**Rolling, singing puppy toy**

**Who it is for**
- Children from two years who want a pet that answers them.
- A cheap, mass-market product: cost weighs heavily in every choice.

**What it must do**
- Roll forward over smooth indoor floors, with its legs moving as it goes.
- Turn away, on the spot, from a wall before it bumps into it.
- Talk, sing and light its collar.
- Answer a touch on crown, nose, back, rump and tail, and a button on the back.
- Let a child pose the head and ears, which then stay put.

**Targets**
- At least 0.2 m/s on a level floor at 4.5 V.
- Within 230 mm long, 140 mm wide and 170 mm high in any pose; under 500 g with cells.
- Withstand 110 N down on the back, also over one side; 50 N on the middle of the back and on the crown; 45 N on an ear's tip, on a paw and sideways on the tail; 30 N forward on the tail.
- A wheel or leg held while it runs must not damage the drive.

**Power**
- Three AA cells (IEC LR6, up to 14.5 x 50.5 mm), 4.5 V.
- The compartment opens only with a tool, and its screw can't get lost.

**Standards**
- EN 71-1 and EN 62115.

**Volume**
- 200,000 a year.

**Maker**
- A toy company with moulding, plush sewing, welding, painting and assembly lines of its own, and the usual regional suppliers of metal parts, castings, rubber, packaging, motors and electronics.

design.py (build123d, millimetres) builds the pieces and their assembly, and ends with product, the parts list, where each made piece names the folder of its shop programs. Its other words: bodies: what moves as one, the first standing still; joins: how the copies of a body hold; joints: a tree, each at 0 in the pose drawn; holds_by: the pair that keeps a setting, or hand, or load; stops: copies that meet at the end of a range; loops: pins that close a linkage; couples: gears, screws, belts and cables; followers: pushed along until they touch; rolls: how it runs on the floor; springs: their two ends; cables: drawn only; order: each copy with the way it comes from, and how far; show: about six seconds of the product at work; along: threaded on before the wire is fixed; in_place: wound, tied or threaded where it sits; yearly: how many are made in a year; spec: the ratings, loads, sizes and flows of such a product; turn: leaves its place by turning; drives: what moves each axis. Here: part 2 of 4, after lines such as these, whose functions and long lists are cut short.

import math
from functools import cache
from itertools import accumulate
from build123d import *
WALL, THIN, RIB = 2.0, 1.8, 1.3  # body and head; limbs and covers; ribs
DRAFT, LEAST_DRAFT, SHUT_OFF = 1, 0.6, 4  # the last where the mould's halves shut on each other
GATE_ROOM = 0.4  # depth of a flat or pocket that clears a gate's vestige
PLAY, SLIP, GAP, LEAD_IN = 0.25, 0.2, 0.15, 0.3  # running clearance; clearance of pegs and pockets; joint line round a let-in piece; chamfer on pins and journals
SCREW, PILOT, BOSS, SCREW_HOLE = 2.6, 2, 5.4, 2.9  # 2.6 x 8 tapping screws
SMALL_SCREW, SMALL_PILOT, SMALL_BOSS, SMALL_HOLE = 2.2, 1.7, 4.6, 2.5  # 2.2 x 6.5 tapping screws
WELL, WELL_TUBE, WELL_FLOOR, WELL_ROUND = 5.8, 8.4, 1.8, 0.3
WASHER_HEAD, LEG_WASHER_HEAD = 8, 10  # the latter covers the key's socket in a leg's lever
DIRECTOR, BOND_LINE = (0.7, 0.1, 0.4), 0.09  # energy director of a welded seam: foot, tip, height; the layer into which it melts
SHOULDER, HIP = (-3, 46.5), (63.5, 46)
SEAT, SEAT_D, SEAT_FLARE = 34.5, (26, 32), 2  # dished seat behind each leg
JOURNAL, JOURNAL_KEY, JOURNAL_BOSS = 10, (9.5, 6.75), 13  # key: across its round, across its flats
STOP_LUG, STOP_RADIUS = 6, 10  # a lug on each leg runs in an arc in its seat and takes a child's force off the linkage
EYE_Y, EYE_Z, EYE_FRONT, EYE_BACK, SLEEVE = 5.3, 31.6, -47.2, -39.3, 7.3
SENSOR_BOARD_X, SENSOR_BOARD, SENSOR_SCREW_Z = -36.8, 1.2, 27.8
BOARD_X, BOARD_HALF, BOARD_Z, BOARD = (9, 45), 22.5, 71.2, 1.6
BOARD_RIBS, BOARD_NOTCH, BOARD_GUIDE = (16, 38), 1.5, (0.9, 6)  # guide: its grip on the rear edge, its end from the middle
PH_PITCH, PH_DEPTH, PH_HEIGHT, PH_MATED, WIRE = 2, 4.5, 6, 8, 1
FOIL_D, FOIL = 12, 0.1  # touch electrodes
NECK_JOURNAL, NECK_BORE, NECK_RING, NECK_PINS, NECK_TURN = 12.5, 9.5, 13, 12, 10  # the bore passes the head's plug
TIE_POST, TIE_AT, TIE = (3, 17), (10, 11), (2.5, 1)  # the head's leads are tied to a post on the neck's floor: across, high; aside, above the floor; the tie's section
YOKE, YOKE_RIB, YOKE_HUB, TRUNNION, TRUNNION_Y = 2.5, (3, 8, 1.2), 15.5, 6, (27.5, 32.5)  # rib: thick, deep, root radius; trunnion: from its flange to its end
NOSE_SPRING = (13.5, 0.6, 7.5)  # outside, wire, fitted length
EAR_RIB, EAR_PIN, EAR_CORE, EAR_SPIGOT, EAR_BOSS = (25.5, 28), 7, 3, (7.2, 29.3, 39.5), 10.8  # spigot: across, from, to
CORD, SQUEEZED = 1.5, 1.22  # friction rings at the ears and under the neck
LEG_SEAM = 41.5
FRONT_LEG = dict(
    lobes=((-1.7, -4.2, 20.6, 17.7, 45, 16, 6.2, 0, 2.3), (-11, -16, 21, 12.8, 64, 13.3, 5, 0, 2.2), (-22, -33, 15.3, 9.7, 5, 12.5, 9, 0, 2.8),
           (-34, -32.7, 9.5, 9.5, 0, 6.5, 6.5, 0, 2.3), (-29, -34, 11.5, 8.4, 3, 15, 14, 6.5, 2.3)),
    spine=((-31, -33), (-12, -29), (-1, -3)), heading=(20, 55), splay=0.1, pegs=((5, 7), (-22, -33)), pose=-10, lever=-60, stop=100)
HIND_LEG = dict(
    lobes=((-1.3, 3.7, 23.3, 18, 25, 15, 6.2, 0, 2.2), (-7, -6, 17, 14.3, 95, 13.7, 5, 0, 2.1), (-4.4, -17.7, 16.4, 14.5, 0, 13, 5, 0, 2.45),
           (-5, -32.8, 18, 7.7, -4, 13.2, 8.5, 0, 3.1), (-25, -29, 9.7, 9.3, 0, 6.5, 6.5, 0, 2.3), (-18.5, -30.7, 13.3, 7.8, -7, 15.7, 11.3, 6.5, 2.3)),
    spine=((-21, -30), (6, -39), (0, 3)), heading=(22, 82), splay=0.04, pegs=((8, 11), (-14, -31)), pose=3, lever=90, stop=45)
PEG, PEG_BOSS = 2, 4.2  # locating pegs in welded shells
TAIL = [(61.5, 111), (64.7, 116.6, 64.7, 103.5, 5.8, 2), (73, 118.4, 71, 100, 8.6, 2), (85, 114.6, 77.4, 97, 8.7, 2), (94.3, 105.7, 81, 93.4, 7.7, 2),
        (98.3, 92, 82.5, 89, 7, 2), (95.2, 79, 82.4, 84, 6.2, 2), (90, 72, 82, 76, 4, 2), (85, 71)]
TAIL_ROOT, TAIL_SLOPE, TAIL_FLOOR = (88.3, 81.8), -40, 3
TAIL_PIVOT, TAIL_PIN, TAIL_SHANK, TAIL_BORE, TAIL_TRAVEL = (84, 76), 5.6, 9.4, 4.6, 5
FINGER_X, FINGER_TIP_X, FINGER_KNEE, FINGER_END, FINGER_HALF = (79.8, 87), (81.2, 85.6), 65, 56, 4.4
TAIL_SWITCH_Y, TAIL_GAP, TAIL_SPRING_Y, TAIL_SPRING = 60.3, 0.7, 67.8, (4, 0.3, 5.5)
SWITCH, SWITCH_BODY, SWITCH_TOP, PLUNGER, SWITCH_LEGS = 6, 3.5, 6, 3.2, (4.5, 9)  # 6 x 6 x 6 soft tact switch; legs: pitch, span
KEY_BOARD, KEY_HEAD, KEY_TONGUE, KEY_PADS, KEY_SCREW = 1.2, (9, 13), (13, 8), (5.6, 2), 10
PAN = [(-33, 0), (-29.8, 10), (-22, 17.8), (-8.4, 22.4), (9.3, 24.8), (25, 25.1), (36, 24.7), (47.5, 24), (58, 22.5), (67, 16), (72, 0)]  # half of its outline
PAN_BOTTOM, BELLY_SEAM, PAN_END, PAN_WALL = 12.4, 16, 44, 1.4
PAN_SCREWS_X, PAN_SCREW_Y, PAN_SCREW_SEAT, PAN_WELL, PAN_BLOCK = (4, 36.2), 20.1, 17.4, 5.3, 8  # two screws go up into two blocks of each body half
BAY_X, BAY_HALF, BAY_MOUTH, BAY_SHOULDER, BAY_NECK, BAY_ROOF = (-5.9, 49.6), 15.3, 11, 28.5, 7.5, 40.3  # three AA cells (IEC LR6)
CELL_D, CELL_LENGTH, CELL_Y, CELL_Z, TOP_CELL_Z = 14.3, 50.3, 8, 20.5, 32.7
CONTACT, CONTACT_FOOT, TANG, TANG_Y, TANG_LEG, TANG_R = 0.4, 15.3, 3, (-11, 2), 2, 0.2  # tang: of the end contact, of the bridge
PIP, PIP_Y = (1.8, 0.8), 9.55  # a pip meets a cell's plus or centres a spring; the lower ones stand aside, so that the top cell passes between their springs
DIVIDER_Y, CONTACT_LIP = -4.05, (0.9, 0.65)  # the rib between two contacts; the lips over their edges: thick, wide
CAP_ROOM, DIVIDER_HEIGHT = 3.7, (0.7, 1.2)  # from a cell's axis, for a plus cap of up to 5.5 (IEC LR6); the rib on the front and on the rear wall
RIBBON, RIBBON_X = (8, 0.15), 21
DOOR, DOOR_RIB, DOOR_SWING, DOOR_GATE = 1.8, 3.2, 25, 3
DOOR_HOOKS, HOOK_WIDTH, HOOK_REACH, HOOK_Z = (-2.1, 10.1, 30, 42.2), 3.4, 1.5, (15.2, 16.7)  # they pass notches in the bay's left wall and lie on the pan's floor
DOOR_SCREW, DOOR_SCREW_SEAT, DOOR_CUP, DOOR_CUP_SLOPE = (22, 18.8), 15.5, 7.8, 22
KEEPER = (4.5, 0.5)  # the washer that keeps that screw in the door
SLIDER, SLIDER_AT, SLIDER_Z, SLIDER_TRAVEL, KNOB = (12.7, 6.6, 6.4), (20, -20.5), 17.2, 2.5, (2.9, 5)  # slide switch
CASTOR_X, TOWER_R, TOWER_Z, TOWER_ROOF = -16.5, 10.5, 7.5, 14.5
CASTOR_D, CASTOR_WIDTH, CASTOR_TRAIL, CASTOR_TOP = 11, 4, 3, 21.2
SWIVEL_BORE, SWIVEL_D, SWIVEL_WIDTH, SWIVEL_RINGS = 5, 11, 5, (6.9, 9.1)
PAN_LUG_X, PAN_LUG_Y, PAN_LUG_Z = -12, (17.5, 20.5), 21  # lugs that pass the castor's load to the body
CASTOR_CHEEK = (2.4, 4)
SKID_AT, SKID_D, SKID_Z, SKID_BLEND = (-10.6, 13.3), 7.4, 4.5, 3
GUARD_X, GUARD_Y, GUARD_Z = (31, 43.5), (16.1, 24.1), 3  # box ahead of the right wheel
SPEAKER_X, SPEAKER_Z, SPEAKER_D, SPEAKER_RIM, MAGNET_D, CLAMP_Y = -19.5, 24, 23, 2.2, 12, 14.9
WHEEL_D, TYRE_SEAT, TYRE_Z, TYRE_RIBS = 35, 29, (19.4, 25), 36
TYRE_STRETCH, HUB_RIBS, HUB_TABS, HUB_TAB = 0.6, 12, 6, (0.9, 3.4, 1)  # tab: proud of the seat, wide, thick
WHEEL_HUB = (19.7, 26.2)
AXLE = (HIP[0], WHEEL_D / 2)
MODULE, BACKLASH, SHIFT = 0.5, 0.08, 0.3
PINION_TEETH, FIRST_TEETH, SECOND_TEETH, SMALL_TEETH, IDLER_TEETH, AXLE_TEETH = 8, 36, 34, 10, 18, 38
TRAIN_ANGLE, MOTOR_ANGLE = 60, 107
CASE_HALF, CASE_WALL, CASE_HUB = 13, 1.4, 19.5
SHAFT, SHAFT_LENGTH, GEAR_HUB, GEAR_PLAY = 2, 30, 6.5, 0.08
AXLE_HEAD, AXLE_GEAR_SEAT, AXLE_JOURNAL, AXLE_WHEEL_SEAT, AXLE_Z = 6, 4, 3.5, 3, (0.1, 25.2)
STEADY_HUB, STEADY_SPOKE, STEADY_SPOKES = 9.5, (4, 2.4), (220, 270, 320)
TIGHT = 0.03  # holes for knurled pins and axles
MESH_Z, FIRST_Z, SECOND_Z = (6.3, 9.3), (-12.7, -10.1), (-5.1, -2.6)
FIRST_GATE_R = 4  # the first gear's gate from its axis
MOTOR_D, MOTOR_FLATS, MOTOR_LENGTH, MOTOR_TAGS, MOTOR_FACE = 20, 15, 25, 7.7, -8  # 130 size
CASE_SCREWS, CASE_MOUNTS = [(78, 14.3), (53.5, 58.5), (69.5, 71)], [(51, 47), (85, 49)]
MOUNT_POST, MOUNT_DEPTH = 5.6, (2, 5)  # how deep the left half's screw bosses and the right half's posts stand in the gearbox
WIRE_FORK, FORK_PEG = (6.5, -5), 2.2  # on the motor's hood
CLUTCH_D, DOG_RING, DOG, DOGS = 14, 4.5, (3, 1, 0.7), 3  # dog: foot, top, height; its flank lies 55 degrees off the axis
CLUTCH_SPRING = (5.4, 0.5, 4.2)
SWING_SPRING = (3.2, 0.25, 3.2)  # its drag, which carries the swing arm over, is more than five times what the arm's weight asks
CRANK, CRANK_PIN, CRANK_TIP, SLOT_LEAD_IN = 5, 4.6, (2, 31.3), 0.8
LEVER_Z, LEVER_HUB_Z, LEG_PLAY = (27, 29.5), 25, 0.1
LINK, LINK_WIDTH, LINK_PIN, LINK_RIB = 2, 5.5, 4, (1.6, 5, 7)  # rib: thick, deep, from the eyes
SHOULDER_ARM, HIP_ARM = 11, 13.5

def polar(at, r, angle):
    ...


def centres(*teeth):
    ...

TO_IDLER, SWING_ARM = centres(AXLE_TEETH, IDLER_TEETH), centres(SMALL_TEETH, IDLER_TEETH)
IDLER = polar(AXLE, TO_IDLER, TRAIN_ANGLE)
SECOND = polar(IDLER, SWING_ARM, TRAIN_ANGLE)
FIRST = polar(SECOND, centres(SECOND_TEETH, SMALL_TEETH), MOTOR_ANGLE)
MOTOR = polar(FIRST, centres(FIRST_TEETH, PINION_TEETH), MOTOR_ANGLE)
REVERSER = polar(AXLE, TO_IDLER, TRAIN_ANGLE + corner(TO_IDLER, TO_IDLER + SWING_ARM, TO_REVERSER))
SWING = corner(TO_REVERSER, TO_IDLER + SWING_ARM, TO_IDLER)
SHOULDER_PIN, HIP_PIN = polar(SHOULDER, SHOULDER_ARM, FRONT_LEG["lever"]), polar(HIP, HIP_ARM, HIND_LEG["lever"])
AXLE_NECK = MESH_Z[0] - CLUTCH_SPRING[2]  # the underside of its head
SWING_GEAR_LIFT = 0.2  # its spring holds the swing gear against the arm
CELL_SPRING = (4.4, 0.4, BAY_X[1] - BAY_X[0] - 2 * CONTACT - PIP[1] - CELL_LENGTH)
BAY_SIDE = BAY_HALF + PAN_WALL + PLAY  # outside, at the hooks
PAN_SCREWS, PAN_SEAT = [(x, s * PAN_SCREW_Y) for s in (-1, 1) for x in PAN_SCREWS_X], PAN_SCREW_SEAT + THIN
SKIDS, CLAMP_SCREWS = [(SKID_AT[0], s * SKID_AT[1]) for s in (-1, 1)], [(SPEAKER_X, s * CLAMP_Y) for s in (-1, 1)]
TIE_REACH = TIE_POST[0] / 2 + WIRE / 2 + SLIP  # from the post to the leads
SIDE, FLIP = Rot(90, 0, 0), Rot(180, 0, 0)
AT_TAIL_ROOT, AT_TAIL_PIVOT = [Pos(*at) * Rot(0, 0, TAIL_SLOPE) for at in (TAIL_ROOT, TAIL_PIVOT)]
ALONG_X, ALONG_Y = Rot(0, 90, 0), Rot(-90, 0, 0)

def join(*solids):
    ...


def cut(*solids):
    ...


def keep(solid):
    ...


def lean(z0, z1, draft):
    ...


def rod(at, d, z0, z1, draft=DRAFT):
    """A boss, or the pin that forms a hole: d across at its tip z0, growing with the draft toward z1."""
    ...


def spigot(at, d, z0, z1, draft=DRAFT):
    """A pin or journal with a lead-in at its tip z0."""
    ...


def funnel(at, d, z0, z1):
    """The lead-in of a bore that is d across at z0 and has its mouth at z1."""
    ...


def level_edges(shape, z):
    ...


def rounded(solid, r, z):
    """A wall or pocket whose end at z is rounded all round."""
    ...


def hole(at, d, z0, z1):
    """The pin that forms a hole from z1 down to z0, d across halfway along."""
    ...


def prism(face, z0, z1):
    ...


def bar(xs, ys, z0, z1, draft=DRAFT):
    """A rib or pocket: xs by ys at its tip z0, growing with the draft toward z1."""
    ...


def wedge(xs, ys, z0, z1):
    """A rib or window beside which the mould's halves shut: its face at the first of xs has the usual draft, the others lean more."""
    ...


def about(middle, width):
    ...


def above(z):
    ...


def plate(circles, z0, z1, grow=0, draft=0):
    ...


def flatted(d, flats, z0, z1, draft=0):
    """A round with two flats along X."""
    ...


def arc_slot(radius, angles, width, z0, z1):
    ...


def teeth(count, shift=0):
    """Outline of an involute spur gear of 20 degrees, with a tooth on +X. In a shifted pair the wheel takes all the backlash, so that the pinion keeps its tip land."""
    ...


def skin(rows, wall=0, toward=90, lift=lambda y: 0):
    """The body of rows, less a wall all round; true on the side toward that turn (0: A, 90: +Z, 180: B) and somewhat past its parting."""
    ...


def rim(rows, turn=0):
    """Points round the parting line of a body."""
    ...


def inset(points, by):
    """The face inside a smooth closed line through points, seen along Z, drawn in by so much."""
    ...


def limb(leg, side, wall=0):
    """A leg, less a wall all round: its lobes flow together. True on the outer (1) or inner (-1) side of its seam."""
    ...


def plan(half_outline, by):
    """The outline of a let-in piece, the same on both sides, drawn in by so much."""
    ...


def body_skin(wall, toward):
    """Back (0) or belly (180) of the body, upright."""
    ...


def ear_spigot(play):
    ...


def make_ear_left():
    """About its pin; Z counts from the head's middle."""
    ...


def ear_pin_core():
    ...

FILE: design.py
def make_ear_pin():
    """Trapped in the head's seam, its flange bearing on a friction ring; the ear is glued on its spigot"""
    flange, shoulder = EAR_RIB[0] - SQUEEZED, EAR_RIB[1] + 0.08
    with BuildPart() as pin:
        add(rod((0, 0), EAR_PIN + 3.4, flange - THIN, flange, 0))
        join(rod((0, 0), EAR_PIN, flange, shoulder, 0), rod((0, 0), EAR_PIN + 2.4, shoulder, EAR_SPIGOT[1], 0), ear_spigot(0))
        cut(ear_pin_core())
        keep(funnel((0, 0), EAR_SPIGOT[0] - 1.6, EAR_SPIGOT[2], flange - THIN))
    return pin.part


def make_ear_right():
    return mirror(make_ear_left(), Plane.XY)


def make_neck_yoke():
    """The head is tilted by hand on its trunnions and turned on its hollow journal"""
    pins, top, groove, (flange, end) = [(-NECK_PINS, 0), (NECK_PINS, 0)], YOKE + PLAY + WALL, YOKE + PLAY - SQUEEZED, TRUNNION_Y
    with BuildPart() as yoke:
        add(plate([(0, 0, 15.5), (0, flange - 5.5, 5.3)], 0, YOKE))
        join(plate([(0, 0, 15.5), (0, 5.5 - flange, 5.3)], 0, YOKE))
        join(bar(about(0, YOKE_RIB[0]), about(0, 2 * flange - 1), -YOKE_RIB[1], 0), rod((0, 0), YOKE_HUB, -YOKE_RIB[1], 0))
        for s in (-1, 1):
            with BuildSketch():
                Polygon(*[(r, s * y) for r, y in ((0, flange - 1.4), (TRUNNION / 2 + 2.5, flange - 1.1), (TRUNNION / 2 + 2.5, flange - 0.1), (TRUNNION / 2, flange),
                                                  (TRUNNION / 2, end - LEAD_IN), (TRUNNION / 2 - LEAD_IN, end), (0, end))[::s]], align=None)
            revolve(axis=Axis.Y)
        roots = level_edges(yoke, 0).filter_by_position(Axis.X, *about(0, YOKE_HUB + 1)).filter_by_position(Axis.Y, *about(0, 1.5 * flange))  # of rib and hub
        fillet(roots, YOKE_RIB[2])
        join(spigot((0, 0), NECK_JOURNAL, top, YOKE, 0), *[spigot(at, BOSS - 0.1, top, YOKE) for at in pins], *[rod(at, BOSS, -4, 0) for at in pins])
        cut(rod((0, 0), NECK_RING + 3.8, groove, YOKE + 1, 0) - rod((0, 0), NECK_RING - 0.2, 0, YOKE + 2, 0))  # groove for an O-ring 13 x 1.5
        fillet(level_edges(yoke, groove).filter_by(GeomType.CIRCLE), 0.4)
        cut(rod((0, 0), NECK_BORE, top + 1, -YOKE_RIB[1] - 1), *[hole(at, PILOT, top + 1, -5) for at in pins])
    return yoke.part


# ================================================================ legs and tail
def leg_side(leg, side, shift=0):
    """All that lies on the outer (1) or inner (-1) side of a leg's splayed seam."""
    return Rot(-math.degrees(math.atan(leg["splay"])) + (side < 0) * 180, 0, 0) * above(shift)


@cache
def leg_shell(front, side):
    """The outer or inner shell of a left leg, about its pivot."""
    leg = FRONT_LEG if front else HIND_LEG
    pegs = [(at, -leg["splay"] * at[1]) for at in leg["pegs"]]
    end, collar = LEVER_HUB_Z + PLAY - LEG_SEAM, SEAT + LEG_PLAY - LEG_SEAM
    with BuildPart() as room:
        add(limb(leg, side, THIN))
        cut(*[rod(at, PEG_BOSS, z + side * 0.4, z + side * 25) for at, z in pegs])
        if side < 0:
            cut(rod((0, 0), BOSS, -3, -10))
    with BuildPart() as shell:
        add(limb(leg, side))
        keep(leg_side(leg, side))
        cut(room.part)
        if side > 0:
            cut(*[rod(at, PEG - 0.1, z + 9, z - 1) for at, z in pegs])
        else:
            join(*[spigot(at, PEG - 0.07, z + 3.5, z - 0.4) for at, z in pegs])
            join(rod((0, 0), JOURNAL + 2.5, collar, collar + 2.05), rod((0, 0), JOURNAL, LEVER_Z[1] - LEG_SEAM, collar, LEAST_DRAFT))
            join(Rot(0, 0, leg["lever"] - leg["pose"]) * flatted(*[size - 0.09 for size in JOURNAL_KEY], end, LEVER_Z[1] - LEG_SEAM, LEAST_DRAFT))
            join(spigot(polar((0, 0), STOP_RADIUS, leg["stop"] - leg["pose"]), STOP_LUG, SEAT - WALL - LEG_SEAM, -4.6, LEAST_DRAFT))
            cut(hole((0, 0), PILOT, end + 9.5, end - 1))
    return shell.part


def director(line):
    """The energy director on a moulded rim that faces +Z, along a closed line. It melts into the bond line, so that the welded shells lie face to face."""
    (foot, tip, height), points = DIRECTOR, [line @ (k / 120) for k in range(120)]
    ridge = lambda way: Solid.make_loft([Pos(0, 0, z - BOND_LINE) * inset(points, way * width / 2).outer_wire() for z, width in ((-0.02, foot), (height, tip))], ruled=True)
    return ridge(-1) - ridge(1)


def leg_director(leg):
    """Along the middle of the inner shell's rim."""
    seam = Rot(-math.degrees(math.atan(leg["splay"])), 0, 0)
    return seam * director((seam.inverse() * limb(leg, -1, THIN / 2) & Face.make_rect(200, 200)).face().outer_wire())


def make_left_front_leg_outer():
    return leg_shell(True, 1)


def make_left_front_leg_inner():
    return leg_shell(True, -1)


def make_left_hind_leg_outer():
    return leg_shell(False, 1)


def make_left_hind_leg_inner():
    return leg_shell(False, -1)


def make_right_front_leg_outer():
    return mirror(leg_shell(True, 1), Plane.XY)


def make_right_front_leg_inner():
    return mirror(leg_shell(True, -1), Plane.XY)


def make_right_hind_leg_outer():
    return mirror(leg_shell(False, 1), Plane.XY)


def make_right_hind_leg_inner():
    return mirror(leg_shell(False, -1), Plane.XY)


def tail_form(wall):
    return (skin(TAIL, wall) & AT_TAIL_ROOT * Rot(-90 - DRAFT, 0, 0) * above(wall * TAIL_FLOOR / THIN)).solid()


def tail_half(right):
    pegs, (front, back), (tip_front, tip_back) = [(73, 109), (89, 94)], FINGER_X, FINGER_TIP_X
    with BuildPart() as room:
        add(tail_form(THIN))
        cut(*[rod(at, PEG_BOSS, 0.2, 12) for at in pegs])
    with BuildPart() as root:  # hollow shank, hub and the finger that works the switch
        with BuildSketch():
            Polygon((front, TAIL_PIVOT[1]), (front, FINGER_KNEE), (tip_front, FINGER_END), (tip_back, FINGER_END), (tip_back, FINGER_KNEE - 1.5), (back, FINGER_KNEE), (back, TAIL_PIVOT[1]), align=None)
        extrude(amount=FINGER_HALF, taper=LEAST_DRAFT)
        join(AT_TAIL_PIVOT * ALONG_Y * rod((0, 0), TAIL_SHANK, 0, math.dist(TAIL_PIVOT, TAIL_ROOT) + 0.8, 0), rod(TAIL_PIVOT, TAIL_PIN + 2.4, FINGER_HALF, 0))
        join(ALONG_X * rod((0, TAIL_SPRING_Y), 3, back - 0.5, back + 1.5, 0))
        keep(bar((60, 110), (40, 100), 0, FINGER_HALF, 0))
        join(spigot(TAIL_PIVOT, TAIL_PIN, 9, FINGER_HALF))
    with BuildPart() as half:
        add(tail_form(0))
        keep(above(0))
        cut(room.part)
        join(root.part)
        cut(AT_TAIL_PIVOT * ALONG_Y * rod((0, 0), TAIL_BORE, 2.5, 11, 0))
        if right:
            cut(*[rod(at, PEG, 5, -1) for at in pegs])
        else:
            join(*[spigot(at, PEG - 0.1, -3, 0.2) for at in pegs])
    return half.part


def tail_directors():
    """On the left half: round the rim, down both walls of the shank, and twice along the finger."""
    ridge = lambda x, ys: bar(about(x, DIRECTOR[1]), ys, BOND_LINE - DIRECTOR[2], BOND_LINE + 0.02, 36)
    round_rim = mirror(director(inset(rim(TAIL), THIN / 2).outer_wire()), Plane.XY) - AT_TAIL_ROOT * bar(about(0, 24), (-20, THIN), -2, 2, 0)
    return [round_rim.solid(), *[AT_TAIL_PIVOT * ridge(x, (0.5, 9)) for x in about(0, (TAIL_SHANK + TAIL_BORE) / 2)],
            *[ridge(x, (FINGER_END + 1, TAIL_PIVOT[1] - 1)) for x in about(sum(FINGER_X) / 2, 2.4)]]


def make_tail_left():
    return tail_half(right=False)


def make_tail_right():
    return mirror(tail_half(right=True), Plane.XY)


# ================================================================ belly pan, cells and castor
def bay(wall, bottom):
    """The battery bay, grown by a wall: two cells side by side and one above them. Its long corners are rounded, inside and outside about one centre."""
    ends = BAY_X[0] - wall, BAY_X[1] + wall
    tall = bar(ends, about(0, 2 * (BAY_HALF + wall)), BAY_ROOF + wall, bottom, LEAST_DRAFT)
    form = tall.cut(*[bar((-20, 70), (s * (BAY_NECK + wall + 0.15), s * 30), BAY_SHOULDER + wall, 50, LEAST_DRAFT) for s in (-1, 1)]).solid()
    corners = lambda z: level_edges(form, z + wall).filter_by_position(Axis.X, *about(sum(BAY_X) / 2, 1)).sort_by(Axis.Y)
    form = form.fillet(1.5 * PAN_WALL - wall, corners(BAY_SHOULDER)[1:3])
    return form.fillet(PAN_WALL / 2 + wall, [*corners(BAY_ROOF), corners(BAY_SHOULDER)[0], corners(BAY_SHOULDER)[-1]])


def hook_notches():
    return [bar(about(x, HOOK_WIDTH + 0.4), (-BAY_SIDE, 1 - BAY_HALF), HOOK_Z[1] + 0.4, BAY_MOUTH - 1, LEAST_DRAFT) for x in DOOR_HOOKS]


def half_turn(solids, rear=None):
    """Solids at the bay's front end, and the same, or others, turned round to its rear end."""
    middle = Pos(sum(BAY_X) / 2, 0)
    return solids + [middle * Rot(0, 0, 180) * middle.inverse() * s for s in rear or solids]


def contact_guides(rear):
    """A lip on each side wall and a T-rib between them make a groove for both edges of each contact. The door lies against their feet.

    A plus cap passes the rib, the left cell's in front and the top cell's at the rear: the lip on its side begins above it, so that it can't be held off its pip.
    """
    (thick, wide), wall, foot, roof = CONTACT_LIP, BAY_X[0], BAY_MOUTH + DOOR, BAY_ROOF + 0.5
    lip = lambda ys, start, top: bar(about(wall + CONTACT + 0.1 + lean(start, top, LEAST_DRAFT) + thick / 2, thick), ys, start, top, LEAST_DRAFT)
    stem, head = about(DIVIDER_Y, thick), about(DIVIDER_Y, thick + 2 * wide)
    guides = [*[lip((s * (BAY_HALF - wide), s * (BAY_HALF + 0.5)), foot, BAY_SHOULDER + 0.5) for s in (-1, 1)],
              bar((wall - 1, wall + DIVIDER_HEIGHT[rear]), stem, foot, roof, LEAST_DRAFT), lip(head, (TOP_CELL_Z if rear else CELL_Z) + CAP_ROOM, roof)]
    return guides + [lip((head[0], stem[1]), foot, roof)] if rear else guides


def door_cup(grow, top):
    """The tab of the door that sinks its screw into the belly."""
    x, y = DOOR_SCREW
    return rod(DOOR_SCREW, DOOR_CUP + 2 * grow, top, BAY_MOUTH - 1).fuse(bar(about(x, DOOR_CUP + 2 * grow - 0.2), (BAY_HALF - 0.6, y), top, BAY_MOUTH - 1))


def under_door_cup(shift=0):
    """All that lies below the belly's slope at that tab."""
    return Pos(0, BAY_HALF + GAP, BAY_MOUTH + shift) * Rot(180 + DOOR_CUP_SLOPE, 0, 0) * above(0)


def castor_housing():
    """A round tower that flows into a round-nosed skid on either side."""
    with BuildPart() as housing:
        with BuildSketch(Plane.XY.offset(TOWER_Z)):
            with Locations((CASTOR_X, 0)):
                Circle(TOWER_R + SKID_BLEND)
            with Locations(*SKIDS):
                Circle(SKID_D / 2 + SKID_BLEND)
            offset(amount=-SKID_BLEND)
        extrude(amount=TOWER_ROOF + THIN - TOWER_Z, taper=-2 * DRAFT)
        for at in SKIDS:
            nose = rod(at, SKID_D - 2 * lean(SKID_Z, TOWER_Z, 15), SKID_Z, TOWER_Z, 15)
            join(nose.fillet(2.5, [nose.edges().sort_by(Axis.Z)[0]]))
    return housing.part

def make_belly_pan():
    tower, speaker, inner = (CASTOR_X, 0), (SPEAKER_X, 0), 2 * (TOWER_R - PAN_WALL)
    clamp_z, cup_top, door_top, (switch_x, switch_y) = SPEAKER_Z + SPEAKER_RIM, DOOR_SCREW_SEAT + THIN, BAY_MOUTH + DOOR + 0.5, SLIDER_AT
    guard = [[about(sum(ends) / 2, ends[1] - ends[0] - 2 * wall) for ends in (GUARD_X, GUARD_Y)] for wall in (0, 1.2)]
    with BuildPart() as room:
        add(body_skin(WALL, 180))
        keep(above(PAN_BOTTOM + THIN))
        # the speaker's seat, with a rim that centres it, and the bosses of its clamp on either side
        cut(rod(speaker, SPEAKER_D + 2.4, clamp_z - 0.6, PAN_BOTTOM) - rod(speaker, SPEAKER_D - 3, PAN_BOTTOM, SPEAKER_Z) - rod(speaker, SPEAKER_D + SLIP, SPEAKER_Z, clamp_z, 3))
        cut(*[plate([(x, y, SMALL_BOSS / 2), (x, math.copysign(SPEAKER_D / 2 + 2.2, y), 2)], clamp_z, PAN_BOTTOM, draft=LEAST_DRAFT) for x, y in CLAMP_SCREWS])
        # the tower's roof with the boss of the castor's bearing, tied to the bay; lugs
        cut(rod(tower, 2 * TOWER_R, TOWER_ROOF + THIN, PAN_BOTTOM, 0), rod(tower, SWIVEL_D + 2.6, CASTOR_TOP, TOWER_ROOF), bar((CASTOR_X + 3.5, BAY_X[0]), about(0, 11), CASTOR_TOP - 1.5, PAN_BOTTOM))
        cut(*[bar(about(PAN_LUG_X, WALL), [s * y for y in PAN_LUG_Y], PAN_LUG_Z, PAN_BOTTOM) for s in (-1, 1)])
        # wells of the pan's screws, and pods for the power switch and the door's screw
        cut(*[bar(about(x, PAN_WELL + 2.6), (y / 2, 2 * y), PAN_SEAT, PAN_BOTTOM) for x, y in PAN_SCREWS])
        cut(bar(about(switch_x, SLIDER[0] + 2.8), (-BAY_HALF, -30), SLIDER_Z + 3, PAN_BOTTOM), bar(about(DOOR_SCREW[0], DOOR_CUP + 3.2), (BAY_HALF, 30), cup_top + THIN, PAN_BOTTOM))
        # a level seat for each of the door's hooks
        cut(*[bar(about(x, HOOK_WIDTH + 2), (-BAY_HALF, -30), HOOK_Z[0], PAN_BOTTOM) for x in DOOR_HOOKS])
        join(*[bar(about(x, HOOK_WIDTH + 0.4), (-BAY_HALF, -BAY_SIDE - HOOK_REACH - SLIP), HOOK_Z[0], PAN_SEAT) for x in DOOR_HOOKS])
        cut(plate([(*DOOR_SCREW, BOSS / 2), (DOOR_SCREW[0], BAY_HALF, BOSS / 2)], cup_top + 8, cup_top, draft=DRAFT))
    with BuildPart() as pan:
        add(prism(plan(PAN, 0), PAN_BOTTOM, BAY_SHOULDER))
        cut(bar((PAN_END, 80), about(0, 80), 0, 30, 0))
        keep(body_skin(0, 180))
        join(castor_housing(), bar(*guard[0], GUARD_Z, BELLY_SEAM + 0.3, LEAST_DRAFT) - bar(*guard[1], BELLY_SEAM + 1, 0, LEAST_DRAFT))
        cut(room.part)
        join(bay(PAN_WALL, BAY_MOUTH))
        cut(bay(0, BAY_MOUTH - 1))
        join(*half_turn(contact_guides(rear=False), contact_guides(rear=True)))
        cut(bar((BAY_X[1] - 1, BAY_X[1] + lean(BAY_ROOF, door_top, LEAST_DRAFT) + GATE_ROOM), about(0, DOOR_GATE + 1.5), door_top, BAY_MOUTH - 1, LEAST_DRAFT))  # room for the door's gate
        cut(rod(tower, inner, TOWER_ROOF, TOWER_Z - 1), *[rod(at, SKID_D - 3.4, SKID_Z + THIN, PAN_LUG_Z, 2) for at in SKIDS])
        # seat of the castor's bearing, with a shoulder for its outer ring; sound slots
        shoulder = TOWER_ROOF + SWIVEL_WIDTH
        cut(*[rod(tower, d, z, TOWER_ROOF - 1, LEAST_DRAFT) for d, z in ((SWIVEL_D + 0.05, shoulder), (SWIVEL_RINGS[1] + 0.3, shoulder + 0.3), (SWIVEL_BORE + 0.4, CASTOR_TOP + 1))])
        cut(*[Pos(*tower) * arc_slot(7.95, about(way, 42), 1.8, TOWER_ROOF - 1, TOWER_ROOF + 4) for way in (112, 180, 248)])
        # the switch's pocket, with its slot and a recess for a finger; wells, pilot holes, slots for the tangs and notches for the hooks
        cut(bar(about(switch_x, SLIDER[0] + SLIP), about(switch_y, SLIDER[1] + SLIP), SLIDER_Z, 25, 0), bar(about(switch_x, SLIDER[0] - 1.5), about(switch_y, SLIDER[1] - 0.6), SLIDER_Z - PAN_WALL, 10),
            bar(about(switch_x, SLIDER_TRAVEL + KNOB[0] + 0.4), about(switch_y, KNOB[0] + 0.4), 10, SLIDER_Z + 1, 0))
        cut(*[rod(at, PAN_WELL, PAN_SCREW_SEAT, PAN_BOTTOM - 1, LEAST_DRAFT) for at in PAN_SCREWS], *[rod(at, SCREW_HOLE, PAN_BOTTOM, PAN_SEAT + 1, 0) for at in PAN_SCREWS])
        cut(door_cup(0.3, cup_top), hole(DOOR_SCREW, PILOT, cup_top + 7, cup_top - 1), rod(DOOR_SCREW, KEEPER[0] + 0.3, cup_top + KEEPER[1] + SLIP, cup_top - 1, 0))
        cut(*[hole(at, SMALL_PILOT, clamp_z - 7, clamp_z + 1) for at in CLAMP_SCREWS])
        cut(*half_turn([bar((BAY_X[0] - 0.1, BAY_X[0] + CONTACT + 0.1), about(y, TANG + 0.2), z - 0.5, z + 3, 0) for y, z in zip(TANG_Y, (BAY_SHOULDER, BAY_ROOF))]), *hook_notches())
    return pan.part


def make_battery_door():
    """It lies flush in the bay's mouth, so that no edge can be caught: four hooks on the left, a deep rib and a sunk captive screw on the right"""
    half, top, ribs = BAY_HALF + GAP, BAY_MOUTH + DOOR, (BAY_X[0] + 2.3, BAY_X[1] - 2.3)
    with BuildPart() as door:
        with BuildSketch(Plane.XY.offset(BAY_MOUTH)):
            with Locations((sum(BAY_X) / 2, 0)):
                RectangleRounded(BAY_X[1] - BAY_X[0] + 2 * GAP, 2 * half, 0.5)
        extrude(amount=DOOR)
        for x in DOOR_HOOKS:
            join(bar(about(x, HOOK_WIDTH), (GAP - BAY_SIDE, 0.5 - BAY_HALF), BAY_MOUTH, top, 0), bar(about(x, HOOK_WIDTH - 0.1), (GAP - BAY_SIDE, 0.1 - BAY_HALF), HOOK_Z[1], top, LEAST_DRAFT),
                 bar(about(x, HOOK_WIDTH - 0.1), (-BAY_SIDE - HOOK_REACH, -BAY_HALF), HOOK_Z[0] + 0.03, HOOK_Z[1], 0))
        join(*[bar(about(x, RIB), about(0, 22), top, CELL_Z - CELL_D / 2 - 0.1, 0) for x in (7, 35)])  # ribs under the cells
        join(bar(ribs, about(0, RIB), top + DOOR_RIB + 1, top), bar(ribs, (BAY_HALF - 1.2, BAY_HALF), top + DOOR_RIB, top))
        join(door_cup(0, DOOR_SCREW_SEAT + THIN) & above(BAY_MOUTH) - under_door_cup())
        cut(rod(DOOR_SCREW, PAN_WELL, DOOR_SCREW_SEAT, BAY_MOUTH - 1), rod(DOOR_SCREW, SCREW_HOLE, BAY_MOUTH, BAY_SHOULDER, 0))
    return door.part


def tang_root(bridge):
    """Where a contact's tang comes out of the bay and is bent over."""
    return TANG_Y[bridge], (BAY_ROOF if bridge else BAY_SHOULDER) + PAN_WALL - 0.1


def contact_outline(bridge, tang):
    """The flat of a battery contact, seen from inside the bay's front end, with so much of its tang; the tang's two corners come last."""
    (y, top), outer = tang_root(bridge), BAY_HALF - 0.05
    (left, right), by_rib = about(y, TANG), lambda z: DIVIDER_Y + (CONTACT_LIP[0] / 2 + 0.08 + lean(BAY_MOUTH + DOOR, z, LEAST_DRAFT)) * (1 if bridge else -1)
    if bridge:
        plate_ = [(left, BAY_ROOF), (by_rib(BAY_ROOF), BAY_ROOF), (by_rib(CONTACT_FOOT), CONTACT_FOOT), (outer, CONTACT_FOOT),
                  (outer, BAY_SHOULDER - 0.5), (BAY_NECK - 0.5, BAY_SHOULDER - 0.5), (BAY_NECK - 0.5, BAY_ROOF), (right, BAY_ROOF)]
    else:
        plate_ = [(left, BAY_SHOULDER), (-outer, BAY_SHOULDER - 0.5), (-outer, CONTACT_FOOT), (by_rib(CONTACT_FOOT), CONTACT_FOOT), (by_rib(BAY_SHOULDER), BAY_SHOULDER), (right, BAY_SHOULDER)]
    return plate_ + [(right, top + tang), (left, top + tang)]


def contact_pips(bridge):
    return [(PIP_Y, CELL_Z), (0, TOP_CELL_Z)] if bridge else [(-PIP_Y, CELL_Z)]


def contact_blank(bridge, tang):
    with BuildPart() as blank:
        with BuildSketch() as flat:
            Polygon(*contact_outline(bridge, tang), align=None)
            fillet(flat.vertices().sort_by(Axis.Y)[:-2], CONTACT)
        extrude(amount=CONTACT)
        join(*[rod(at, PIP[0], CONTACT + PIP[1], CONTACT, 45) for at in contact_pips(bridge)])
        cut(*[rod(at, PIP[0], PIP[1], 0, 45) for at in contact_pips(bridge)])
    return blank.part


def contact(bridge):
    """With its tang bent over"""
    with BuildPart() as strip:
        add(contact_blank(bridge, 0))
        revolve(strip.faces().sort_by(Axis.Y)[-1], Axis((0, tang_root(bridge)[1], CONTACT + TANG_R), (1, 0, 0)), 90)
        extrude(strip.faces().filter_by(Axis.Z).sort_by(Axis.Y)[-1], amount=TANG_LEG)
    return strip.part


def make_bridge_contact():
    return contact(bridge=True)


def make_end_contact():
    return contact(bridge=False)


def make_pull_ribbon():
    """Glued under the bay's right shoulder, it lies over the top cell and round the left one, and draws both out"""
    (width, thick), r = RIBBON, CELL_D / 2 + SLIP
    with BuildPart() as ribbon:
        with BuildSketch(Plane.YZ):
            with BuildLine():
                Polyline((BAY_HALF - 0.5, BAY_SHOULDER - thick / 2), (r, BAY_SHOULDER - thick / 2), (r, TOP_CELL_Z))
                CenterArc((0, TOP_CELL_Z), r, 0, 180)
                Polyline((-r, TOP_CELL_Z), (-r, CELL_Z + r), (-CELL_Y, CELL_Z + r))
                CenterArc((-CELL_Y, CELL_Z), r, 90, 180)
                Line((-CELL_Y, CELL_Z - r), (-1.5, CELL_Z - r))
                offset(amount=thick / 2)
            make_face()
        extrude(amount=width / 2, both=True)
    return ribbon.part


def spring(outside, wire, length):
    with BuildPart() as coil:
        with BuildSketch():
            Circle(outside / 2)
            Circle(outside / 2 - wire, mode=Mode.SUBTRACT)
        extrude(amount=length)
    return coil.part


def make_cell_spring():
    return spring(*CELL_SPRING)


def make_clutch_spring():
    return spring(*CLUTCH_SPRING)


def make_swing_spring():
    return spring(*SWING_SPRING)


def make_nose_spring():
    return spring(*NOSE_SPRING)


def make_tail_spring():
    return spring(*TAIL_SPRING)


def make_speaker_clamp():
    """Holds the speaker on its seat, with a screw on either side"""
    eyes = [(0, s * CLAMP_Y) for s in (-1, 1)]
    with BuildPart() as clamp:
        add(plate([(0, 0, 9.5), (*eyes[0], 3)], 0, THIN))
        join(plate([(0, 0, 9.5), (*eyes[1], 3)], 0, THIN))
        with BuildSketch():
            Circle(MAGNET_D / 2 + 0.1)
            with Locations(*eyes):
                Circle(SMALL_HOLE / 2)
        extrude(amount=THIN, mode=Mode.SUBTRACT)
    return clamp.part


def make_castor_fork():
    """About its swivel, with the floor at z = 0"""
    under = CASTOR_D + 1.2
    with BuildPart() as fork:
        add(rod((0, 0), 15, under, TOWER_ROOF - 0.5, 0))
        join(rod((0, 0), SWIVEL_RINGS[0] - 0.1, TOWER_ROOF - 0.5, TOWER_ROOF, 0), spigot((0, 0), SWIVEL_BORE - 0.02, CASTOR_TOP + PLAY, TOWER_ROOF, 0))
        join(*[bar(about(CASTOR_TRAIL - 0.3, 6), (s * CASTOR_CHEEK[0], s * CASTOR_CHEEK[1]), 3, under) for s in (-1, 1)])
        cut(hole((0, 0), SMALL_PILOT, under - 1, CASTOR_TOP + 1), castor_pin_hole())
    return fork.part


def castor_pin_hole():
    return SIDE * rod((CASTOR_TRAIL, CASTOR_D / 2), SHAFT - TIGHT, -20, 20, 0)


def make_castor_wheel():
    with BuildPart() as wheel:
        Cylinder(CASTOR_D / 2, CASTOR_WIDTH)
        fillet(wheel.edges().filter_by(GeomType.CIRCLE), 1.5)
        Hole(SHAFT / 2 + 0.1)
        cut(*[rod((0, 0), CASTOR_D - 3.6, s * 0.9, s * 3) - rod((0, 0), SHAFT + 2.2, s * 3, s * 0.9) for s in (-1, 1)])
    return wheel.part


# ================================================================ gearbox and wheels, Z from the dog's middle
CASE = [(*AXLE, 10.3), (*SECOND, 9.4), (*MOTOR, MOTOR_D / 2 + 0.4), (*REVERSER, 5.4)]
AT_MOTOR = Pos(*MOTOR) * Rot(0, 0, MOTOR_ANGLE + 90)


def case_half(left):
    """Either half of the gearbox, built on the left"""
    side, idler, socket_floor = CASE_HALF + CASE_WALL, REVERSER if left else IDLER, CASE_HALF + CASE_WALL - MOUNT_DEPTH[0]
    with BuildPart() as half:
        add(plate(CASE, side, 0, CASE_WALL, DRAFT))
        fillet(level_edges(half, side), CASE_WALL)
        join(*[rod(at, WELL_TUBE, side, 0, LEAST_DRAFT) for at in CASE_MOUNTS], *[rod(at, SMALL_BOSS + 1.4, 8 if left else 2, 0) for at in CASE_SCREWS])
        cut(rounded(plate(CASE, CASE_HALF, -1, draft=DRAFT), CASE_WALL / 2, CASE_HALF))
        join(rod(AXLE, AXLE_JOURNAL + 4, CASE_HUB, side), Solid.make_cone(7.5, 3.5, 2, Plane((*AXLE, side))))  # the axle's bearing, flared into the wall
        join(*[rod(at, SHAFT + 2.6, SHAFT_LENGTH / 2 + 1.5, side, 0) for at in (FIRST, SECOND)], rod(idler, SHAFT + 2.8, MESH_Z[1] + 0.2, CASE_HALF))
        if left:
            # motor cradle and hood, the fork that holds the motor's leads, the first gear's bearing, and the swing arm's two stops
            end = MOTOR_FACE + MOTOR_LENGTH + SLIP
            join(AT_MOTOR * flatted(MOTOR_D + 2.6, MOTOR_FLATS + 2.6, 0.5, CASE_HALF + 0.5, DRAFT), AT_MOTOR * flatted(MOTOR_D + 2.6, MOTOR_FLATS + 2.6, end + RIB, CASE_HALF + 0.2, DRAFT))
            join(*[AT_MOTOR * rod((WIRE_FORK[0], WIRE_FORK[1] + s * (FORK_PEG + WIRE + 0.2) / 2), FORK_PEG, end + RIB + 3, end + RIB, 0) for s in (-1, 1)])
            join(rod(FIRST, SHAFT + 3, SECOND_Z[1] + 0.6, CASE_HALF))
            join(*[rod(polar(polar(SECOND, 5.5, way), 4.2, way + off), 2.4, MESH_Z[1] + 0.5, CASE_HALF, 0) for way, off in ((TRAIN_ANGLE + 180, 90), (TRAIN_ANGLE + 180 - SWING, -90))])
            cut(AT_MOTOR * flatted(MOTOR_D + 0.1, MOTOR_FLATS + 0.1, end, -0.5, DRAFT))
            cut(rod(MOTOR, 10.2, end - 1, end + 3, 0), *[AT_MOTOR * rod((x, 0), 2.6, end - 1, end + 3, 0) for x in (-MOTOR_TAGS, MOTOR_TAGS)])
            cut(*[hole(at, SMALL_PILOT, -1, 9) for at in CASE_SCREWS])
            # the mounts: a socket for the body's boss, and a well for the screw
            for at in CASE_MOUNTS:
                cut(rod(at, MOUNT_POST + 0.15, socket_floor, side, 0), rod(at, WELL - 0.3, socket_floor - WELL_FLOOR, -1, LEAST_DRAFT), rod(at, SCREW_HOLE, 0, side, 0))
        else:
            # seat for the motor's front end, open toward the first gear
            seat = (AT_MOTOR * flatted(MOTOR_D + 2.4, MOTOR_FLATS + 6.5, -MOTOR_FACE - 3, CASE_HALF + 0.5, DRAFT)).cut(
                AT_MOTOR * flatted(MOTOR_D + 0.1, MOTOR_FLATS + 0.1, -MOTOR_FACE, 0, 0), rod(MOTOR, MOTOR_D - 2.6, CASE_HALF + 1, 0), AT_MOTOR * bar(about(0, 30), (5.2, 20), CASE_HALF + 1, 0),
                rod(FIRST, 2 * centres(FIRST_TEETH) + 1.4, CASE_HALF + 1, 0))
            join(*seat.solids())
            # the wall is dished out to clear the gates of the pinion and the first gear
            for at, dish in ((MOTOR, 2 * centres(PINION_TEETH) + 2), (FIRST, 2 * FIRST_GATE_R + 2)):
                join(rod(at, dish + CASE_WALL, side + GATE_ROOM, side, 45))
                cut(rod(at, dish, CASE_HALF + GATE_ROOM, CASE_HALF, 45))
            # thrust faces within the roots of both cluster gears; the second's is open where the first gear passes
            thrust = rod(SECOND, 2 * centres(SMALL_TEETH) - 2.5 * MODULE, MESH_Z[1] + 0.45, CASE_HALF, 20).cut(Pos(*SECOND) * Rot(0, 0, MOTOR_ANGLE) * bar((0.4, 5), about(0, 10), 0, side, 0))
            join(thrust, rod(FIRST, SHAFT + 3, 0.15 - FIRST_Z[0], CASE_HALF + GATE_ROOM, 0))
            cut(*[rod(at, SMALL_HOLE, -1, 3, 0) for at in CASE_SCREWS])
            cut(*[rod(at, WELL, side - MOUNT_DEPTH[1], z, LEAST_DRAFT) for at in CASE_MOUNTS for z in (-1, side + 1)], *[funnel(at, WELL, side - 0.6, side) for at in CASE_MOUNTS])
        cut(rod(AXLE, AXLE_JOURNAL + 0.1, CASE_HALF - 1, CASE_HUB + 1, 0), rod(idler, SHAFT - TIGHT, MESH_Z[1], CASE_HALF - 0.3, 0),
            *[rod(at, SHAFT + 0.05, SHAFT_LENGTH / 2 + SLIP, -3) for at in (FIRST, SECOND)])
        cut(*[Pos(*AXLE) * spoke for spoke in steady_spokes(0.05, 13)])
    return half.part


def steady_spokes(play, reach):
    width, thick = STEADY_SPOKE
    return [Rot(0, 0, way) * bar((0, reach), about(0, width + 2 * play), -thick / 2 - play, thick / 2 + play, 0) for way in STEADY_SPOKES]


def make_axle_steady():
    """The inner bearing of both half axles; its spokes lie in notches of the gearbox's seam"""
    with BuildPart() as steady:
        add(rod((0, 0), STEADY_HUB, -AXLE_NECK, AXLE_NECK, 0))
        join(*steady_spokes(0, CASE[0][2] + CASE_WALL))
        cut(rod((0, 0), AXLE_HEAD + 0.1, -AXLE_NECK, AXLE_NECK, 0), *[funnel((0, 0), AXLE_HEAD + 0.1, s * (AXLE_NECK - 0.4), s * AXLE_NECK) for s in (-1, 1)])
    return steady.part


def make_gearbox_left():
    return case_half(left=True)


def make_gearbox_right():
    return mirror(case_half(left=False), Plane.XY)


def make_motor_pinion():
    """Pressed on the motor's knurled shaft until the ram meets the shaft's end"""
    with BuildPart() as pinion:
        add(prism(teeth(PINION_TEETH, SHIFT), FIRST_Z[0], FIRST_Z[1] + 0.3))
        cut(rod((0, 0), SHAFT - 0.06, -15, 0, 0))
    return pinion.part


def make_first_gear():
    """Wheel and pinion, free on their shaft"""
    with BuildPart() as gear:
        add(prism(teeth(FIRST_TEETH, -SHIFT), *FIRST_Z))
        join(rod((0, 0), GEAR_HUB, SECOND_Z[0] - 0.6, FIRST_Z[1]), prism(teeth(SMALL_TEETH, SHIFT), SECOND_Z[0] - 0.6, SECOND_Z[1] + 0.35))
        cut(rod((0, 0), SHAFT + GEAR_PLAY, -15, 0, 0))
    return gear.part


def make_second_gear():
    """Its two pinions drive the right wheel's idler and the swing gear"""
    land = SECOND_Z[0], 2.5  # where its bore has no draft
    with BuildPart() as gear:
        add(prism(teeth(SECOND_TEETH, -SHIFT), *SECOND_Z))
        join(rod((0, 0), GEAR_HUB, MESH_Z[0] - 0.3, SECOND_Z[1]), rod((0, 0), GEAR_HUB, 0.3 - MESH_Z[0], SECOND_Z[0], 0))
        join(prism(teeth(SMALL_TEETH), -MESH_Z[1] - 0.3, 0.3 - MESH_Z[0]), prism(teeth(SMALL_TEETH), MESH_Z[0] - 0.3, MESH_Z[1]))
        cut(rod((0, 0), SHAFT + GEAR_PLAY, *land, 0), *[rod((0, 0), SHAFT + GEAR_PLAY, z, s * CASE_HALF, LEAST_DRAFT) for z, s in zip(land, (-1, 1))])
    return gear.part


def make_idler_gear():
    """The right wheel's idler, the swing gear and the reverser"""
    with BuildPart() as gear:
        add(prism(teeth(IDLER_TEETH), *MESH_Z))
        cut(rod((0, 0), SHAFT + GEAR_PLAY, 0, 15, 0))
    return gear.part


def headed_pin(d, head, z0, z1, thick):
    with BuildPart() as pin:
        add(rod((0, 0), head, z0 - thick, z0, 0))
        join(rod((0, 0), d, z0, z1, 0))
        chamfer(pin.edges().sort_by(Axis.Z)[-1], 0.3)
    return pin.part


def make_idler_pin():
    """Knurled, and pressed to the floor of its hole in the case"""
    return headed_pin(SHAFT, 3.6, MESH_Z[0] - 0.2, CASE_HALF - 0.3, 0.8)


def make_swing_pin():
    """Knurled, and pressed flush into the swing arm; its head seats the drag spring"""
    return headed_pin(SHAFT, 3.6, MESH_Z[0] + SWING_GEAR_LIFT - SWING_SPRING[2], CASE_HALF - SLIP, 0.8)


def make_castor_pin():
    """Knurled under its head"""
    return headed_pin(SHAFT, 3.6, -CASTOR_CHEEK[1] - 0.05, CASTOR_CHEEK[1], 0.8)


def make_swing_arm():
    """Carries the swing gear round the second gear's shaft"""
    with BuildPart() as arm:
        with BuildSketch(Plane.XY.offset(MESH_Z[1] + SWING_GEAR_LIFT)):
            with Locations((SWING_ARM / 2, 0)):
                SlotCenterToCenter(SWING_ARM, 6)
            Circle((SHAFT + GEAR_PLAY) / 2, mode=Mode.SUBTRACT)
            with Locations((SWING_ARM, 0)):
                Circle((SHAFT - TIGHT) / 2, mode=Mode.SUBTRACT)
        extrude(amount=CASE_HALF - MESH_Z[1] - SWING_GEAR_LIFT - SLIP)
    return arm.part


def dogs(grow):
    return [Solid.make_cone(DOG[0] / 2 + grow, DOG[1] / 2 + grow, DOG[2] + grow, Plane((*polar((0, 0), DOG_RING, 360 * k / DOGS), MESH_Z[1]))) for k in range(DOGS)]


def make_axle_gear():
    """Free on its axle; its dogs ride out of the clutch disc at 27 to 33 mN m, the drag of teeth and bore included"""
    with BuildPart() as gear:
        add(prism(teeth(AXLE_TEETH), *MESH_Z))
        join(*dogs(0))
        cut(rod((0, 0), AXLE_GEAR_SEAT + GEAR_PLAY, 0, 15, 0))
    return gear.part


def make_clutch_disc():
    """Pressed up to the half axle's shoulder; its sockets take the axle gear's dogs"""
    with BuildPart() as disc:
        add(rod((0, 0), CLUTCH_D, MESH_Z[1], MESH_Z[1] + 2, 0))
        join(rod((0, 0), 2 * AXLE_JOURNAL, CASE_HALF - PLAY, MESH_Z[1] + 2, 0))
        cut(rod((0, 0), AXLE_JOURNAL - TIGHT, 0, 15, 0), *dogs(0.03))
    return disc.part


def axle_shank():
    """Radius and height along the half axle, from under its head to its tip."""
    gear, journal, wheel, tip = AXLE_GEAR_SEAT / 2, AXLE_JOURNAL / 2, AXLE_WHEEL_SEAT / 2, AXLE_Z[1]
    return [(gear, AXLE_NECK), (gear, MESH_Z[1]), (journal, MESH_Z[1]), (journal, WHEEL_HUB[0] - 0.5), (wheel, WHEEL_HUB[0]), (wheel, tip - LEAD_IN), (wheel - LEAD_IN, tip), (0, tip)]


def make_half_axle():
    """Its head runs in the steady and seats the clutch spring. It steps down from gear to journal to wheel, so that nothing passes over a knurl"""
    with BuildPart() as axle:
        with BuildSketch(Plane.XZ):
            Polygon((0, AXLE_Z[0]), (AXLE_HEAD / 2, AXLE_Z[0]), (AXLE_HEAD / 2, AXLE_NECK), *axle_shank(), align=None)
        revolve(axis=Axis.Z)
    return axle.part


def round_the_hub(solid):
    """A solid at each of the hub's tabs, which lie between its ribs."""
    return [Rot(0, 0, 360 * (k / HUB_TABS + 0.5 / HUB_RIBS)) * solid for k in range(HUB_TABS)]


def hub_windows():
    return round_the_hub(wedge((TYRE_SEAT / 2 - SLIP, WHEEL_D / 2), about(0, HUB_TAB[1] + 0.4), TYRE_Z[0], LEVER_Z[0]))


def make_wheel_hub():
    """The tyre lies between its flange and its tabs. It is pressed on until the axle meets the floor of its bore."""
    inner, web, (tip, end) = TYRE_Z[0] - HUB_TAB[2], WHEEL_HUB[1] - THIN, CRANK_TIP
    with BuildPart() as hub:
        add(rod((0, 0), TYRE_SEAT, inner, TYRE_Z[1]))
        join(rod((0, 0), TYRE_SEAT + 3, TYRE_Z[1], WHEEL_HUB[1], 0))
        join(*round_the_hub(bar((TYRE_SEAT / 2 - 1, TYRE_SEAT / 2 + HUB_TAB[0]), about(0, HUB_TAB[1]), inner, TYRE_Z[0], 0)))
        cut(rod((0, 0), TYRE_SEAT - 2 * THIN, web, inner - 1), *hub_windows())
        join(rod((0, 0), AXLE_WHEEL_SEAT + 4, WHEEL_HUB[0], web))
        fillet(level_edges(hub, web).filter_by(GeomType.CIRCLE), THIN / 2)
        join(*[rod(polar((0, 0), TYRE_SEAT / 2 - 0.1, 360 * k / HUB_RIBS), 1.2, TYRE_Z[0] + 1, TYRE_Z[1]) for k in range(HUB_RIBS)])  # ribs that bite into the tyre
        # crank pin, with a flared root and a long point that finds the lever's slot
        join(rod((CRANK, 0), CRANK_PIN, LEVER_Z[1], WHEEL_HUB[1], LEAST_DRAFT), rod((CRANK, 0), CRANK_PIN, LEVER_Z[0] - SLIP, WHEEL_HUB[1], 45),
             Solid.make_cone(CRANK_PIN / 2, tip / 2, end - LEVER_Z[1], Plane((CRANK, 0, LEVER_Z[1]))))
        cut(rod((0, 0), AXLE_WHEEL_SEAT - TIGHT, 15, AXLE_Z[1], 0), funnel((0, 0), AXLE_WHEEL_SEAT - TIGHT, WHEEL_HUB[0] + 0.4, WHEEL_HUB[0]))
    return hub.part


def make_tyre():
    with BuildPart() as tyre:
        with BuildSketch(Plane.XY.offset(TYRE_Z[0])):
            Circle(WHEEL_D / 2)
            with PolarLocations(WHEEL_D / 2, TYRE_RIBS, start_angle=180 / TYRE_RIBS):
                Circle(0.6, mode=Mode.SUBTRACT)
            Circle((TYRE_SEAT - TYRE_STRETCH) / 2, mode=Mode.SUBTRACT)
        extrude(amount=TYRE_Z[1] - TYRE_Z[0])
    return tyre.part


def lever_hub():
    return rod((0, 0), 13, LEVER_HUB_Z, LEVER_Z[0])


def lever_socket():
    return flatted(JOURNAL_KEY[0] + GAP, JOURNAL_KEY[1] + GAP, LEVER_HUB_Z - 1, LEVER_Z[1] + 1)


def link_pin(arm):
    return spigot((arm, 0), LINK_PIN, SEAT - WALL - PLAY, LEVER_Z[1], 0)


def make_hip_lever():
    """The wheel's crank pin runs in its slot"""
    drop = HIP[1] - AXLE[1]
    ends = [(s * (CRANK + 0.3) - drop, 0, (CRANK_PIN + PLAY) / 2) for s in (-1, 1)]
    with BuildPart() as lever:
        add(plate([(HIP_ARM, 0, 3.5), (0, 0, 7)], *LEVER_Z))
        join(plate([(0, 0, 7), (-drop - CRANK, 0, CRANK_PIN / 2 + 2.5)], *LEVER_Z), link_pin(HIP_ARM), lever_hub())
        cut(plate(ends, *LEVER_Z), plate(ends, LEVER_Z[0] + SLOT_LEAD_IN, LEVER_Z[0], draft=45), lever_socket())
    return lever.part


def make_shoulder_lever():
    """Its pin takes the link"""
    with BuildPart() as lever:
        add(plate([(SHOULDER_ARM, 0, 3.5), (0, 0, 7)], *LEVER_Z))
        join(link_pin(SHOULDER_ARM), lever_hub())
        cut(lever_socket())
    return lever.part


def make_leg_link():
    """Runs between the levers and the body's wall"""
    length, face, (thick, deep, start) = math.dist(SHOULDER_PIN, HIP_PIN), LEVER_Z[1] + LEG_PLAY, LINK_RIB
    with BuildPart() as link:
        with BuildSketch(Plane.XY.offset(face)):
            with Locations((length / 2, 0)):
                Rectangle(length, LINK_WIDTH)
            with Locations((0, 0), (length, 0)):
                Circle(LINK_PIN / 2 + 1.8)
                Circle(LINK_PIN / 2 + 0.08, mode=Mode.SUBTRACT)
        extrude(amount=LINK)
        join(bar((start, length - start), about(0, thick), face - deep, face))  # rib against buckling
    return link.part


# ================================================================ boards and electrodes
def main_board_outline():
    """Its edge notches sit on the body's ribs."""
    edge = [(BOARD_X[0], -BOARD_HALF)]
    for x in BOARD_RIBS:
        a, b = about(x, RIB + 0.3)
        edge += [(a, -BOARD_HALF), (a, BOARD_NOTCH - BOARD_HALF), (b, BOARD_NOTCH - BOARD_HALF), (b, -BOARD_HALF)]
    edge.append((BOARD_X[1], -BOARD_HALF))
    return edge + [(x, -y) for x, y in edge[::-1]]


def sensor_board_outline():
    low, waist, top = SENSOR_SCREW_Z - 3, SENSOR_SCREW_Z - 0.5, EYE_Z + 3.2
    return [(-9, low), (9, low), (11.5, waist), (11.5, top), (-11.5, top), (-11.5, waist)]


def switch_board_outline():
    side_ = [(-KEY_HEAD[0] / 2, KEY_HEAD[1] / 2), (KEY_HEAD[0] / 2, KEY_HEAD[1] / 2), (KEY_HEAD[0] / 2, KEY_TONGUE[1] / 2), (KEY_TONGUE[0], KEY_TONGUE[1] / 2)]
    return [(x, -y) for x, y in side_] + side_[::-1]


def make_main_board():
    with BuildPart() as board:
        with BuildSketch():
            Polygon(*main_board_outline(), align=None)
        extrude(amount=BOARD)
    return board.part


def make_sensor_board():
    with BuildPart() as board:
        with BuildSketch():
            Polygon(*sensor_board_outline(), align=None)
            with Locations((0, SENSOR_SCREW_Z)):
                Circle(SMALL_HOLE / 2, mode=Mode.SUBTRACT)
        extrude(amount=SENSOR_BOARD)
    return board.part


def make_switch_board():
    with BuildPart() as board:
        with BuildSketch():
            Polygon(*switch_board_outline(), align=None)
            with Locations((KEY_SCREW, 0)):
                Circle(SMALL_HOLE / 2, mode=Mode.SUBTRACT)
        extrude(amount=KEY_BOARD)
    return board.part


def make_touch_foil():
    with BuildPart() as foil:
        with BuildSketch():
            Circle(FOIL_D / 2)
        extrude(amount=FOIL)
    return foil.part


# ================================================================ bought parts
def tapping_screw(d, length, washer=0):
    with BuildPart() as screw:
        add(rod((0, 0), 1.9 * d, 0, 0.83 * d, 0))
        chamfer(screw.edges().sort_by(Axis.Z)[-1], 0.3 * d)
        join(rod((0, 0), d, 0, 0.8 * d - length, 0), Solid.make_cone(0.1 * d, d / 2, 0.8 * d, Plane((0, 0, -length))))
        if washer:
            join(rod((0, 0), washer, 0, 0.7, 0))
        cut(*[Rot(0, 0, a) * bar(about(0, d), about(0, 0.25 * d), 0.4 * d, d, 0) for a in (0, 90)])
    return screw.part


def make_screw():
    return tapping_screw(SCREW, 8)


def make_small_screw():
    return tapping_screw(SMALL_SCREW, 6.5)


def make_washer_screw():
    return tapping_screw(SCREW, 8, WASHER_HEAD)


def make_leg_screw():
    return tapping_screw(SCREW, 8, LEG_WASHER_HEAD)


def make_castor_screw():
    return tapping_screw(SMALL_SCREW, 6.5, WASHER_HEAD)

def ring(bore, outside, width):
    with BuildPart() as part:
        with BuildSketch():
            Circle(outside / 2)
            Circle(bore / 2, mode=Mode.SUBTRACT)
        extrude(amount=width)
    return part.part


def make_cable_tie():
    """Round its post and the three leads that lie beside it."""
    (width, thick), post = TIE, TIE_POST[0] / 2 + lean(TIE_POST[1], TIE_AT[1] - TIE[0] / 2, DRAFT)
    bundle = [(0, 0, post), *[(s * (WIRE + 0.1), -TIE_REACH, WIRE / 2) for s in (-1, 1)]]
    with BuildPart() as tie:
        add(plate(bundle, -width / 2, width / 2, thick))
        join(bar(about(0, 4.5), (post + 0.3, post + 3.8), -2.2, 2.2, 0))
        cut(plate(bundle, -width, width))
    return tie.part


def make_screw_keeper():
    return ring(SCREW, *KEEPER)


def make_swivel_inner_ring():
    return ring(SWIVEL_BORE, SWIVEL_RINGS[0], SWIVEL_WIDTH)


def make_swivel_outer_ring():
    """With the balls and shields."""
    with BuildPart() as outer:
        add(ring(SWIVEL_RINGS[0] + 0.3, SWIVEL_D, SWIVEL_WIDTH))
        chamfer(outer.edges().filter_by(GeomType.CIRCLE).group_by(SortBy.RADIUS)[-1], 0.3)
    return outer.part


def make_gear_shaft():
    with BuildPart() as pin:
        add(rod((0, 0), SHAFT, 0, SHAFT_LENGTH, 0))
        chamfer(pin.edges().filter_by(GeomType.CIRCLE), 0.2)
    return pin.part


def make_motor():
    with BuildPart() as can:
        add(flatted(MOTOR_D, MOTOR_FLATS, -MOTOR_LENGTH, 0))
        join(rod((0, 0), 10, -MOTOR_LENGTH - 2, -MOTOR_LENGTH, 0), rod((0, 0), 6, 0, 1.6, 0))
        cut(rod((0, 0), SHAFT + 0.1, -MOTOR_LENGTH, 2, 0))
    return can.part


def make_motor_shaft():
    return rod((0, 0), SHAFT, 0.1 - MOTOR_LENGTH, MOTOR_FACE - FIRST_Z[0], 0)


def make_cell():
    with BuildPart() as cell:
        add(rod((0, 0), CELL_D, 0, CELL_LENGTH - 1.2, 0))
        chamfer(cell.edges().filter_by(GeomType.CIRCLE), 0.4)
        join(rod((0, 0), 5.1, CELL_LENGTH - 1.2, CELL_LENGTH, 0))
    return cell.part


def make_speaker():
    with BuildPart() as speaker:
        add(rod((0, 0), SPEAKER_D, 0, SPEAKER_RIM, 0))
        join(rod((0, 0), MAGNET_D, SPEAKER_RIM, 5, 0))
        cut(Solid.make_cone(SPEAKER_D / 2 - 1.5, 4, 1.4))
    return speaker.part


def make_tact_switch():
    with BuildPart() as case:
        add(bar(about(0, SWITCH), about(0, SWITCH), 0, SWITCH_BODY, 0))
        join(*[bar(about(x, 0.7), about(0, SWITCH_LEGS[1]), 0, 0.3, 0) for x in about(0, SWITCH_LEGS[0])])
        cut(rod((0, 0), PLUNGER + 0.1, 1, SWITCH_TOP, 0))
    return case.part


def make_tact_plunger():
    return rod((0, 0), PLUNGER, 2, SWITCH_TOP, 0)


def make_power_switch():
    with BuildPart() as case:
        add(bar(about(0, SLIDER[0]), about(0, SLIDER[1]), 0, SLIDER[2], 0))
        cut(bar(about(0, SLIDER_TRAVEL + KNOB[0]), about(0, KNOB[0] + 0.1), -1, 2, 0))
    return case.part


def make_power_knob():
    return bar(about(0, KNOB[0]), about(0, KNOB[0]), -KNOB[1], 1.95, 0)
